Subject: Cryovial for our biobank customers

Hello,

We supply biobanks and hospital labs, and want our own 1.8 mL cryovial: a clear, sterile, single-use tube with an internal thread and a screw cap. We expect to sell ten million a year. Our target is 0.08 euro each ex works, before sterilising.

Users fill it by pipette, close it and keep it in a freezer or in the vapour over liquid nitrogen, never in the liquid. It must take 1.8 mL of watery sample and survive its freezing. A 1 mL pipette tip needs 8.5 mm of clear width and must reach the last drop. Users read the fill from outside, from 0.5 to 1.8 mL in 0.1 mL steps, within 5%. The marks must survive wiping with 70% ethanol.

The closed vial goes into freezer boxes with 13.0 mm square cells and 49 mm of height. It also stands in racks with 12.7 mm holes, 20 mm deep. We want to open it with one hand in the rack, and will mould the rack floor to suit your vial. Out of the rack it should stand on a surface tilted by 8 degrees, full or empty, with the cap on.

Gloved fingers should close it with no more than 100 N mm, and have the cap off within three turns. Our filling line turns caps from above; we will make the driving bit to your drawing. Users also colour-code the caps with a push-in insert, which we will make to fit.

Samples travel by air, so it must stay tight with 95 kPa inside. It sees -196 to +121 °C (autoclaved with the cap loosened), and DMSO in the sample. Labs pay for disposal by weight, so please stay under 2.5 g empty.

Regards,
Purchasing, laboratory consumables

**Design reasoning**

## What freezing and air freight ask

Water grows by about 9% as it freezes: 1.8 mL × 0.09 = 0.16 mL. That much air, and more, must remain under the cap.

With 0.30 mL of air, ice leaves 0.14 mL. The pressure at 0 °C is then 0.30 / 0.14 × 273 / 293 = 2.0 bar absolute, or about 1 bar over the outside. Freezing therefore loads the seal about as hard as the 95 kPa of air freight.

On an 11.4 mm mouth, 95 kPa lifts the cap with 102 mm² × 0.095 = 9.7 N. This is small. The hard parts are room, a seal that works cold, and cost.

## Sharing out 49 mm of height

The 12.7 mm rack hole sets the barrel at 12.4 mm at the rim, tapering to 12.0 mm near the foot. With a wall of about 1.1 mm, the bore is 9.8 mm at the bottom and 10.0 mm under the thread. The heights add up as follows:

- foot and bottom wall: 2.1 mm
- 1.8 mL of sample: 25.1 mm
- air: 3.9 mm, which holds 0.30 mL
- plug of the cap: 9.4 mm
- head of the cap: 8.1 mm

The total is 48.6 mm, which leaves 0.4 mm to spare.

## Sealing and standing: the options

| Choice | Option | Verdict |
|---|---|---|
| Seal | Soft ring between cap flange and tube rim | Chosen: touches only in the last 39° of closing, so the cap runs freely until then |
| Seal | O-ring on the plug, below the thread | To seal it must be wider than the 10.0 mm bore, so it scrapes over the thread's 10.0 mm crests at each opening and closing |
| Seal | Plastic lip on the cap, no ring | Cheapest, but hard plastic on hard plastic leaves little springback for 95 kPa |
| Foot | Six fins round a half-ball bottom | Chosen: stands, keys into a rack, and lets a tip reach the last drop |
| Foot | Three fins | Tips at about 6° |
| Foot | Plain round skirt | Stands well, but gives a rack nothing to stop it turning |
| Thread | 2.8 mm pitch, one start | Chosen: 7.6 mm of engagement / 2.8 = 2.7 turns |
| Thread | 1.5 mm pitch | 7.6 / 1.5 = 5 turns for the same engagement |

## A ring that is also the stop

The ring is 1.7 mm thick. Closing sinks the rim 0.3 mm into it, an 18% squeeze, in the last 39° of turn. Nothing hard bottoms first, so the hand feels the torque rise and stops. If the user goes on, the thread reaches the end of its groove 0.2 mm later, at 29%.

The ring is moulded 12.4 mm wide, just enough to cover the rim. Closing swells it by an estimated 0.3 mm, to 12.7 mm. At the end of the groove, 0.5 mm of squeeze on the 1.2 mm left, against 0.3 on 1.4, swells it about twice as much, to 13.0 mm. A 12.6 mm ring would reach 13.2 mm there and bind in a 13.0 mm cell.

I set the closing torque at 80 N mm. With friction of 0.25 on the thread and about 0.5 under the ring, the squeeze is 80 / (5.2 × tan 19° + 0.5 × 5.95) = 17 N. Spread over the rim's 18.7 mm², that is 0.9 MPa, about nine times the pressure to be held.

Pressure pushes the cap the same way as the ring does, against thread flanks that are already loaded. The lead angle is atan(2.8 / (π × 10.4)) = 4.9°, well below the 14° friction angle, so the cap stays where it is set.

The thread is 11.1 / 10.0 mm in the tube and 10.85 / 9.75 mm on the cap. The flanks overlap by 0.42 mm a side.

## Six fins with three jobs

The fins are 1.1 mm thick and 11.5 mm across, and hold the bowl 1.15 mm off the bench. Their flat soles reach 5.05 mm from the axis, which gives a tipping edge 4.5 mm out, midway between two fins. The worst case is empty and capped, with the centre of gravity about 26 mm up: atan(4.5 / 26) = 10°.

In the rack, ribs between the fins take the closing torque: 80 / 5 = 16 N in all, or 2.7 N a fin if they share it. In the mould, the fins stop the tube from turning while the threaded core unscrews.

## A scale that needs no slides

Fourteen ticks sit at heights worked out from the bore's shape, about 1.3 mm apart. Those at 0.5, 1.0, 1.5 and 1.8 mL are longer and wider, and have their volume beside them in digits 1.9 mm high. Without numbers, a user couldn't tell which volume a tick marks.

Each tick is a dish only 0.08 mm deep, filled with ink. PP shrinks about 1.6%, which is 0.096 mm on the 6 mm radius. Once the core is out, the barrel shrinks clear of the ticks and leaves a one-piece cavity. The price aim decides this: deeper marks would need side slides in every cavity. The digits have upright edges, so they are only 0.05 mm deep; they are inked together with the ticks.

## A hollow cap

Filling the cap solid would add about 1.0 cm³, or 0.9 g, and bring the vial to 2.9 g. The cap is therefore cored from the top. The hollow takes the colour insert in a 9.8 mm recess. Below it, a funnel leads the driving bit into an 8.3 mm socket with six pointed splines.

Twenty upright ribs in two opposite groups give gloved fingers a grip.

## Materials and tools at ten million a year

| Piece | Material | Process | What it asks of the shape |
|---|---|---|---|
| Tube | PP medical | Injection moulding, unscrewing core; gate trimmed, ticks and numbers inked | Bore no wider than the thread's 10.0 mm crests, so the core comes out; tapered barrel and fins; gate pip under the bowl, 0.85 mm clear of the bench |
| Cap | PP medical | Injection moulding, two side slides for thread and neck | Draft in the hollow; collar and flange formed in unsplit steel, so no seam crosses the seal |
| Seal ring | Silicone | Pressed in a many-cavity mould | Parted at its lower edges, so no flash lies across the sealing faces |

PP stands 121 °C and DMSO. Clear cyclic-olefin plastics look better but cost several times as much per kilogram, which the price aim rules out. With tube and cap of one plastic, both shrink alike in the cold.

Stripping the tube off a fixed threaded core would stretch its 10.0 mm crests over 11.1 mm, or 11%. That risks the thread, so the core unscrews.

No finished parts are bought in. PP, silicone and ink are.

## Putting it together

1. Mould the pieces, trim the tube's gate and ink its ticks and numbers.
2. Stretch the ring over the plug's thread, rebate first, until it lies under the flange.
3. Hold the tube by its fins and screw the cap in to 80 N mm.
4. Leak-test samples, bag and irradiate.

## Check against the brief

| Target | Verdict |
|---|---|
| 1.8 mL, survives freezing | Room met: 0.30 mL of air for 0.16 mL of growth; freezing to be tested |
| 8.5 mm clear width, last drop | Met: 9.8 mm down to a round bowl |
| Scale within 5% | Numbered at the four long ticks; accuracy to be tested: 0.1 mm on the bore shifts it by 2% |
| Marks survive ethanol | To be tested |
| Height 49 mm | Met: 48.6 mm |
| 13.0 mm cells | To be tested: the ring is 12.4 mm as moulded and an estimated 12.7 mm closed, but about 13.0 mm if over-tightened, which leaves no play; the thread groove must end sooner |
| 12.7 mm rack holes | Met: barrel 12.4 mm at most |
| One-handed opening | To be tested with the new rack floor |
| Stands at 8° | Met: about 10° at worst |
| 100 N mm to close | Set at 80; to be tested |
| Off within three turns | Met: 2.7 |
| Bit and colour insert | Met: socket and recess provided |
| Tight at 95 kPa | To be tested. Wall stress is low: 0.095 × 5.55 / 0.60 = 0.9 MPa behind the thread groove, and about 1.8 MPa in the plug's floor |
| -196 to +121 °C, DMSO, sterile | To be tested |
| Under 2.5 g | Met: 2.08 cm³ of PP × 0.9 + 0.07 cm³ of silicone × 1.15 = 2.0 g |
| 0.08 euro | Not costed; material, moulding, inking and assembly have to be priced before release. Served by PP, three simple pieces and a tube cavity without slides |

These weak spots stay open and have to be settled before release:

- An over-tightened ring may still bind in a cell, as it swells to about 13.0 mm. The groove has to end 0.1 mm after the set squeeze, not 0.2 mm, which would keep the ring to about 12.8 mm; this isn't in the model yet. Trials with the thread at the end of its groove then have to show whether it passes; a narrower ring would no longer cover the 12.4 mm rim.
- Silicone turns hard well above -196 °C, so the seal then depends on the squeeze set while warm. How much of that is left once ring and PP have shrunk has to be worked out, then leak-tested cold; if it is too little, the ring must change.
- Nothing holds the vial down in the rack except its weight. The buyer has to be asked whether the new rack floor can also grip the fins.

design.py (build123d, millimetres) builds the pieces and their assembly, and ends with product, the parts list, where each made piece names the folder of its shop programs. Its other words: bodies: what moves as one, the first standing still; joints: a tree, each at 0 in the pose drawn; holds_by: the pair that keeps a setting, or hand, or load; stops: copies that meet at the end of a range; order: each copy with the way it comes from, and how far; show: about six seconds of the product at work; comes_out: pulls right out; tube: a soft hose that may be pinched shut; yearly: how many are made in a year; spec: the ratings, loads, sizes and flows of such a product; lead: screwed in along its way.

FILE: design.py
"""1.8 mL cryovial with an internal thread and a star foot: tube, plug cap and seal ring."""
from math import degrees, pi, radians, tan

from build123d import *


# Tube; z = 0 is the bench
TUBE_D = 12.4  # at the rim; standard cryovial, for box and rack holes of 12.7 to 13.8
TUBE_H = 39.1
BOWL_D = 11.7
BOWL_Z = 7.0  # centre of the round bottom
STEP_D = 12.0  # where the barrel begins
STEP_Z = 7.5
BORE_D = 9.8  # at the bowl
MOUTH_D = 11.4  # lead-in
MOUTH_DEPTH = 0.5
RIM_R = 0.1
PIP_D = 1.0  # the gate's pip under the bowl, well clear of the bench
PIP_H = 0.3
PIP_Z = BOWL_Z - BOWL_D / 2 - PIP_H

# Star foot, for a locking rack
FINS = 6
FIN_T = 1.1
FIN_D = 11.5  # across the heels
FIN_SOLE_R = 3.2  # where the sole turns up toward the bowl
FIN_SLOPE = 45
FIN_HEEL_R = 0.7
FIN_EDGE_R = 0.2  # edges and roots
FIN_DRAFT = 0.5

# Scale, centred on +x; a tick is (width, degrees of arc)
MARKS = range(500, 1801, 100)  # microlitres
MAIN_MARKS = (500, 1000, 1500, 1800)
MAIN_TICK = (0.7, 38)
TICK = (0.45, 29)
TICK_DEPTH = 0.08  # these are inked dishes, shallower than the barrel shrinks
NUMBER_ANGLE = 39  # from the scale's middle to the middle of the numbers
DIGIT_W = 0.8  # between the middles of the strokes; a digit is twice as high
DIGIT_STROKE = 0.3
DIGIT_DEPTH = 0.05  # inked too; less than the ticks, as the edges are upright
DIGITS = {  # the path of the strokes, in digit widths
    ".": ((0, 0), (0, 0)),
    "0": ((0, 0), (1, 0), (1, 2), (0, 2), (0, 0)),
    "1": ((1, 0), (1, 2)),
    "5": ((0, 0), (1, 0), (1, 1), (0, 1), (0, 2), (1, 2)),
    "8": ((0, 1), (0, 0), (1, 0), (1, 2), (0, 2), (0, 1), (1, 1)),
}
FIN_ANGLE = 48  # from the scale's middle to the first fin

THREAD_D = 11.1  # one size for both; the tube's is 11.1 / 10.0, the cap's runs 0.25 smaller at crest and root
PITCH = 2.8
THREAD_DEPTH = 0.55
BORE_TOP_R = THREAD_D / 2 - THREAD_DEPTH  # no wider than the crests, so that the core unscrews

# Seal ring, as moulded; on the closed vial its lower edge swells to 12.7, for a box cell of 13
RING_D = 12.4  # just covers the rim
RING_TOP_D = 12.3
RING_T = 1.7
RING_EDGE_R = 0.1
STRETCH = 0.1  # its bore and its rebate are so much smaller than neck and collar
SQUEEZE = 0.3  # the rim sinks so far into the ring
OVERTRAVEL = 0.2  # then the thread bottoms in its groove, with the ring squeezed 29%

# Cap; z = 0 is the underside of its flange
HEAD_H = 8.1
HEAD_D = 11.4
HEAD_EDGE_R = 0.3
CAP_DRAFT = 0.7
FLANGE_D = 12.4
FLANGE_TOP_D = 12.2
FLANGE_H = 0.7
RIBS = 10  # in each of two opposite groups
RIB_STEP = 10
RIB_D = 0.8
RIB_OUT = 0.25
RIB_DROP = 0.9  # from the top to the ribs' ends
COLLAR_D = THREAD_D  # collar and flange are the seal's seat, which one unsplit ring of steel forms
COLLAR_H = 0.4
NECK_D = 9.8  # the root of the thread
NECK_R = 0.2  # under the collar
PLUG_L = 9.4
NOSE_D = 9.5  # the plug's end, which finds the mouth
NOSE_H = 0.4
CAP_WALL = 0.8  # the plug's floor
SEAT_D = 10.1  # takes the rim of a colour insert
SEAT_DEPTH = 1.1
RECESS_D = 9.8
SOCKET_D = 8.3  # takes a capping bit
SOCKET_Z = 0.3  # its mouth, under a funnel of 45 degrees
SPLINES = 6
SPLINE_R = 0.5
SPLINE_POINT = 1.0  # turns the bit into mesh
INSIDE_R = 0.3

# Closed vial
RING_Z = TUBE_H - SQUEEZE
CAP_Z = RING_Z + RING_T
THREAD_FOOT_Z = CAP_Z - PLUG_L + NOSE_H - OVERTRAVEL
BORE_TOP_Z = THREAD_FOOT_Z - THREAD_DEPTH
TUBE_TURN = -148
CAP_TURN = -17
OPEN = 1080  # clear of the rim; the thread lets go after 2.7 turns and the rest is a straight lift
SEAL_TURN = round(360 * SQUEEZE / PITCH)  # degrees in which the ring is squeezed
CLOSING_TORQUE = 80  # N mm
OPENING_TORQUE = CLOSING_TORQUE / 2  # once the ring has relaxed
RUNNING_TORQUE = 2  # off the ring, with 1 N of push from the fingers
CAP_GRIP = [HEAD_D / 2 + RIB_OUT, 0, CAP_Z + HEAD_H / 2]

STANDING = (Align.CENTER, Align.CENTER, Align.MIN)


def taper(height, angle):
    return height * tan(radians(angle))


def barrel_r(z):
    return (STEP_D + (TUBE_D - STEP_D) * (z - STEP_Z) / (TUBE_H - STEP_Z)) / 2


def level(microlitres):
    """Height of that fill: a half ball, then a slender cone."""
    r = BORE_D / 2
    slope = (BORE_TOP_R - r) / (BORE_TOP_Z - BOWL_Z)
    above_bowl = microlitres - 2 / 3 * pi * r**3
    return BOWL_Z + ((r**3 + 3 * slope * above_bowl / pi) ** (1 / 3) - r) / slope


def fin():
    """One fin along +x; its top and inner edge end in the bowl."""
    knee = (FIN_SOLE_R / 3, taper(2 * FIN_SOLE_R / 3, FIN_SLOPE))
    top = BOWL_Z - FIN_EDGE_R
    with BuildPart() as part:
        with BuildSketch(Plane.XZ) as outline:
            Polygon((FIN_SOLE_R, 0), (FIN_D / 2, 0), (FIN_D / 2 + taper(top, FIN_DRAFT), top), (knee[0], top), knee, align=None)
            fillet(outline.vertices().group_by(Axis.Y)[0], FIN_HEEL_R)
        extrude(amount=FIN_T / 2, both=True)
        draft(part.faces().filter_by(Axis.Y), Plane.XY.offset(top / 2), -FIN_DRAFT)
        flanks = part.faces().sort_by(SortBy.AREA)[-2:]
        fillet([e for e in flanks.edges() if e.center().Z < top - FIN_T and e.center().X > knee[0] + FIN_EDGE_R], FIN_EDGE_R)
    return part.part


def tick(z, width, arc):
    """The hollow of one tick: a shallow arc in section, with round ends."""
    r = (width**2 / 4 + TICK_DEPTH**2) / (2 * TICK_DEPTH)
    centre = barrel_r(z) - TICK_DEPTH + r
    end = degrees(width / 2 / barrel_r(z))
    with BuildPart() as part:
        with BuildSketch(Plane.XZ):
            with Locations((centre, z)):
                Circle(r)
        revolve(axis=Axis.Z, revolution_arc=arc - 2 * end)
        with Locations((0, 0, z)), PolarLocations(centre, 2, 0, arc - 2 * end, endpoint=True):
            Sphere(r, rotation=(90, 0, 0))
    return Rot(0, 0, end - MAIN_TICK[1] / 2) * part.part


def number(microlitres):
    """The hollow of one number in millilitres, level with its tick."""
    z = level(microlitres)
    with BuildPart() as part:
        with BuildSketch(Plane.YZ):
            for left, character in zip((-1.65, 0, 0.65), f"{microlitres / 1000:.1f}"):
                path = DIGITS[character]
                for (x0, y0), (x1, y1) in zip(path, path[1:]):
                    with Locations(((left + (x0 + x1) / 2) * DIGIT_W, z + ((y0 + y1) / 2 - 1) * DIGIT_W)):
                        Rectangle(abs(x1 - x0) * DIGIT_W + DIGIT_STROKE, abs(y1 - y0) * DIGIT_W + DIGIT_STROKE)
        extrude(amount=TUBE_D)
        with Locations((0, 0, STEP_Z)):
            Cone(STEP_D / 2 - DIGIT_DEPTH, TUBE_D / 2 - DIGIT_DEPTH, TUBE_H - STEP_Z, rotation=(0, 0, 180), align=STANDING, mode=Mode.SUBTRACT)
    return Rot(0, 0, NUMBER_ANGLE) * part.part


def make_tube():
    one_fin = fin()
    ticks = [tick(level(mark), *(MAIN_TICK if mark in MAIN_MARKS else TICK)) for mark in MARKS]
    numbers = [number(mark) for mark in MAIN_MARKS]
    with BuildPart() as tube:
        # Bowl and barrel
        with BuildSketch(Plane.XZ):
            with BuildLine():
                bowl = CenterArc((0, BOWL_Z), BOWL_D / 2, -90, 90)
                Polyline(bowl @ 1, (STEP_D / 2, STEP_Z), (TUBE_D / 2, TUBE_H), (0, TUBE_H), bowl @ 0)
            make_face()
        revolve(axis=Axis.Z)
        # Star foot
        with PolarLocations(0, FINS, FIN_ANGLE):
            add(one_fin)
        fillet(tube.edges(Select.NEW), FIN_EDGE_R)
        # Gate pip
        with Locations((0, 0, PIP_Z)):
            Cylinder(PIP_D / 2, 2 * PIP_H, align=STANDING)
        # Bore, thread and mouth
        with BuildSketch(Plane.XZ):
            with BuildLine():
                bowl = CenterArc((0, BOWL_Z), BORE_D / 2, -90, 90)
                Polyline(bowl @ 1, (BORE_TOP_R, BORE_TOP_Z), (THREAD_D / 2, THREAD_FOOT_Z),
                         (THREAD_D / 2, TUBE_H - MOUTH_DEPTH), (MOUTH_D / 2, TUBE_H), (0, TUBE_H), bowl @ 0)
            make_face()
        revolve(axis=Axis.Z, mode=Mode.SUBTRACT)
        fillet(tube.edges().group_by(Axis.Z)[-1], RIM_R)
        # Ticks, each at the level of its volume, and the numbers of the long ones
        add(ticks, mode=Mode.SUBTRACT)
        add(numbers, mode=Mode.SUBTRACT)
    return tube.part


def rib():
    """One grip rib on +x, which leans with the head and ends in a ball."""
    length = HEAD_H - RIB_DROP - RIB_D / 2 - FLANGE_H / 2
    with BuildPart() as part:
        Cylinder(RIB_D / 2, length, align=STANDING)
        with Locations((0, 0, length)):
            Sphere(RIB_D / 2, arc_size1=0, align=STANDING)
    r = HEAD_D / 2 + taper(HEAD_H - FLANGE_H / 2, CAP_DRAFT) + RIB_OUT - RIB_D / 2
    return Pos(r, 0, FLANGE_H / 2) * Rot(0, -CAP_DRAFT, 0) * Rot(0, 0, 180) * part.part


def spline(height):
    """One spline of the socket, standing on the origin."""
    shoulder = height - SPLINE_POINT
    with BuildPart() as part:
        with BuildSketch(Plane.XZ):
            Polygon((0, 0), (SPLINE_R + taper(shoulder, CAP_DRAFT), 0), (SPLINE_R, shoulder), (SPLINE_R / 5, height), (0, height), align=None)
        revolve(axis=Axis.Z)
    return part.part


def make_cap():
    floor_z = CAP_WALL - PLUG_L
    socket_h = SOCKET_Z - floor_z
    socket_low_r = SOCKET_D / 2 - taper(socket_h, CAP_DRAFT)
    seat_z = HEAD_H - SEAT_DEPTH
    one_rib, one_spline = rib(), spline(socket_h)
    with BuildPart() as cap:
        # Nose, thread, neck, collar, flange and head; the thread's last turn keeps the ring on the neck
        with BuildSketch(Plane.XZ) as outline:
            Polygon((0, -PLUG_L), (NOSE_D / 2, -PLUG_L), (THREAD_D / 2, NOSE_H - PLUG_L), (THREAD_D / 2, -RING_T),
                    (NECK_D / 2, -RING_T), (NECK_D / 2, -COLLAR_H), (COLLAR_D / 2, -COLLAR_H), (COLLAR_D / 2, 0),
                    (FLANGE_D / 2, 0), (FLANGE_TOP_D / 2, FLANGE_H),
                    (HEAD_D / 2 + taper(HEAD_H - FLANGE_H, CAP_DRAFT), FLANGE_H), (HEAD_D / 2, HEAD_H), (0, HEAD_H), align=None)
            fillet(outline.vertices().group_by(Axis.Y)[-1].sort_by(Axis.X)[-1], HEAD_EDGE_R)
            fillet(outline.vertices().sort_by_distance((NECK_D / 2, -COLLAR_H))[0], NECK_R)
        revolve(axis=Axis.Z)
        # Grip ribs, in two opposite groups
        for side in (0, 180):
            with PolarLocations(0, RIBS, side - RIB_STEP * (RIBS - 1) / 2, RIB_STEP * RIBS):
                add(one_rib)
        # Seat, recess, funnel and socket
        with BuildSketch(Plane.XZ) as hollow:
            floor = (socket_low_r, floor_z)
            funnel_r = RECESS_D / 2 - taper(seat_z - SOCKET_Z, CAP_DRAFT)
            funnel = (funnel_r, SOCKET_Z + funnel_r - SOCKET_D / 2)
            Polygon((0, floor_z), floor, (SOCKET_D / 2, SOCKET_Z), funnel, (RECESS_D / 2, seat_z),
                    (SEAT_D / 2 - taper(SEAT_DEPTH, CAP_DRAFT), seat_z), (SEAT_D / 2, HEAD_H), (0, HEAD_H), align=None)
            fillet([hollow.vertices().sort_by_distance(corner)[0] for corner in (floor, funnel)], INSIDE_R)
        revolve(axis=Axis.Z, mode=Mode.SUBTRACT)
        # Splines of the socket, pointed at the top
        with Locations((0, 0, floor_z)), PolarLocations(SOCKET_D / 2, SPLINES):
            add(one_spline)
    return cap.part


def make_ring():
    bore_r, rebate_r, rebate_z = (NECK_D - STRETCH) / 2, (COLLAR_D - STRETCH) / 2, RING_T - COLLAR_H
    with BuildPart() as ring:
        with BuildSketch(Plane.XZ) as section:
            Polygon((bore_r, 0), (RING_D / 2, 0), (RING_TOP_D / 2, RING_T), (rebate_r, RING_T),
                    (rebate_r, rebate_z), (bore_r, rebate_z), align=None)
            fillet(section.vertices().group_by(Axis.Y)[-1], RING_EDGE_R)
            fillet(section.vertices().sort_by_distance((bore_r, rebate_z))[0], NECK_R)
        revolve(axis=Axis.Z)
    return ring.part


if __name__ == "__main__":
    assembly = Compound(children=[
        Location((0, 0, 0), (0, 0, TUBE_TURN)) * make_tube(),  # Tube-1
        Location((0, 0, CAP_Z), (0, 0, CAP_TURN)) * make_cap(),  # Cap-1
        Location((0, 0, RING_Z)) * make_ring(),  # Seal ring-1
    ])

product = {
    "name": "1.8 mL cryovial, internal thread, star foot",
    "yearly": 10_000_000,
    "pieces": {
        "Tube": {"folder": "tube", "material": "PP medical", "finish": "clear",
                 "threads": [{"male": False, "d": THREAD_D, "pitch": PITCH, "depth": THREAD_DEPTH, "from": [0, 0, TUBE_H], "to": [0, 0, THREAD_FOOT_Z]}]},
        "Cap": {"folder": "cap", "material": "PP medical", "finish": "clear",
                "threads": [{"male": True, "d": THREAD_D, "pitch": PITCH, "depth": THREAD_DEPTH, "from": [0, 0, -RING_T], "to": [0, 0, -PLUG_L]}]},
        "Seal ring": {"folder": "seal_ring", "material": "silicone", "finish": "#e6e9e8 plastic"},
    },
    "bodies": {"tube": ["Tube-1"], "cap": ["Cap-1", "Seal ring-1"]},
    "joints": [{"name": "cap", "type": "screw", "on": "tube", "moves": "cap", "at": [0, 0, TUBE_H], "axis": [0, 0, 1], "pitch": PITCH,
                "range": [0, OPEN], "comes_out": True, "holds_by": ["Seal ring-1", "Tube-1"]}],
    "stops": [{"joint": "cap", "at": 0, "between": ["Seal ring-1", "Tube-1"]}],  # a soft stop, which the closing torque sets
    "order": [{"put": ["Tube-1"]},
              {"group": "closure", "steps": [{"put": ["Cap-1"]}, {"put": ["Seal ring-1"], "from": [0, 0, -1], "travel": 12}]},
              {"put": ["@closure"], "from": [0, 0, 1], "travel": 10, "lead": PITCH, "at": [0, 0, TUBE_H]}],
    "show": [{"move": {"cap": OPEN}, "seconds": 3}, {"move": {"cap": 0}, "seconds": 3}],
    "spec": {
        "size": [RING_D, RING_D, CAP_Z + HEAD_H],
        "grams": 2,
        "mates": [["Tube-1", "cryovial"]],
        "wetted": ["Tube-1", "Cap-1", "Seal ring-1"],
        "meets": ["water", "DMSO", "ethanol", "autoclave"],  # autoclaved with the cap loosened
        "range_c": [-196, 121],  # in the vapour over liquid nitrogen, never under it
        "bar": 0.95,
        "loads": [{"in": "Tube-1", "bar": 0.95}, {"joint": "cap", "newton_metres": CLOSING_TORQUE / 1000}],
        "flows": [{"of": "water", "bar": 0.95, "in": [0, 0, level(1000)], "out": [TUBE_D, 0, CAP_Z],
                   "open": {"cap": OPEN}, "shut": {"cap": 0}}],
        "acts": [
            {"act": "seat in rack", "mate": "cryovial hole", "grip": "Cap-1", "at": CAP_GRIP,
             "by": ["weight"], "curve": [[0, -0.02], [20, -0.02]], "source": "worked"},
            {"act": "screw cap open", "joint": "cap", "from": 0, "to": OPEN, "grip": "Cap-1", "at": CAP_GRIP, "hold": "Tube-1",
             "by": [["Seal ring-1", "Tube-1"], ["Cap-1", "Tube-1"]], "source": "the usual half of the closing torque; the fall is worked",
             "curve": [[0, OPENING_TORQUE], [SEAL_TURN / 2, 0.45 * OPENING_TORQUE], [SEAL_TURN, RUNNING_TORQUE], [OPEN, 0]]},
            {"act": "screw cap close", "joint": "cap", "from": OPEN, "to": 0, "grip": "Cap-1", "at": CAP_GRIP, "hold": "Tube-1",
             "by": [["Seal ring-1", "Tube-1"], ["Cap-1", "Tube-1"]], "source": "closing torque of a like vial; the rise is worked",
             "curve": [[OPEN, 0], [SEAL_TURN, RUNNING_TORQUE], [SEAL_TURN / 2, 0.45 * CLOSING_TORQUE], [0, CLOSING_TORQUE]]},
            {"act": "tube from hole", "mate": "cryovial hole", "grip": "Cap-1", "at": CAP_GRIP,
             "by": ["weight"], "curve": [[0, 0.04], [20, 0.04]], "source": "worked"},
        ],
    },
}
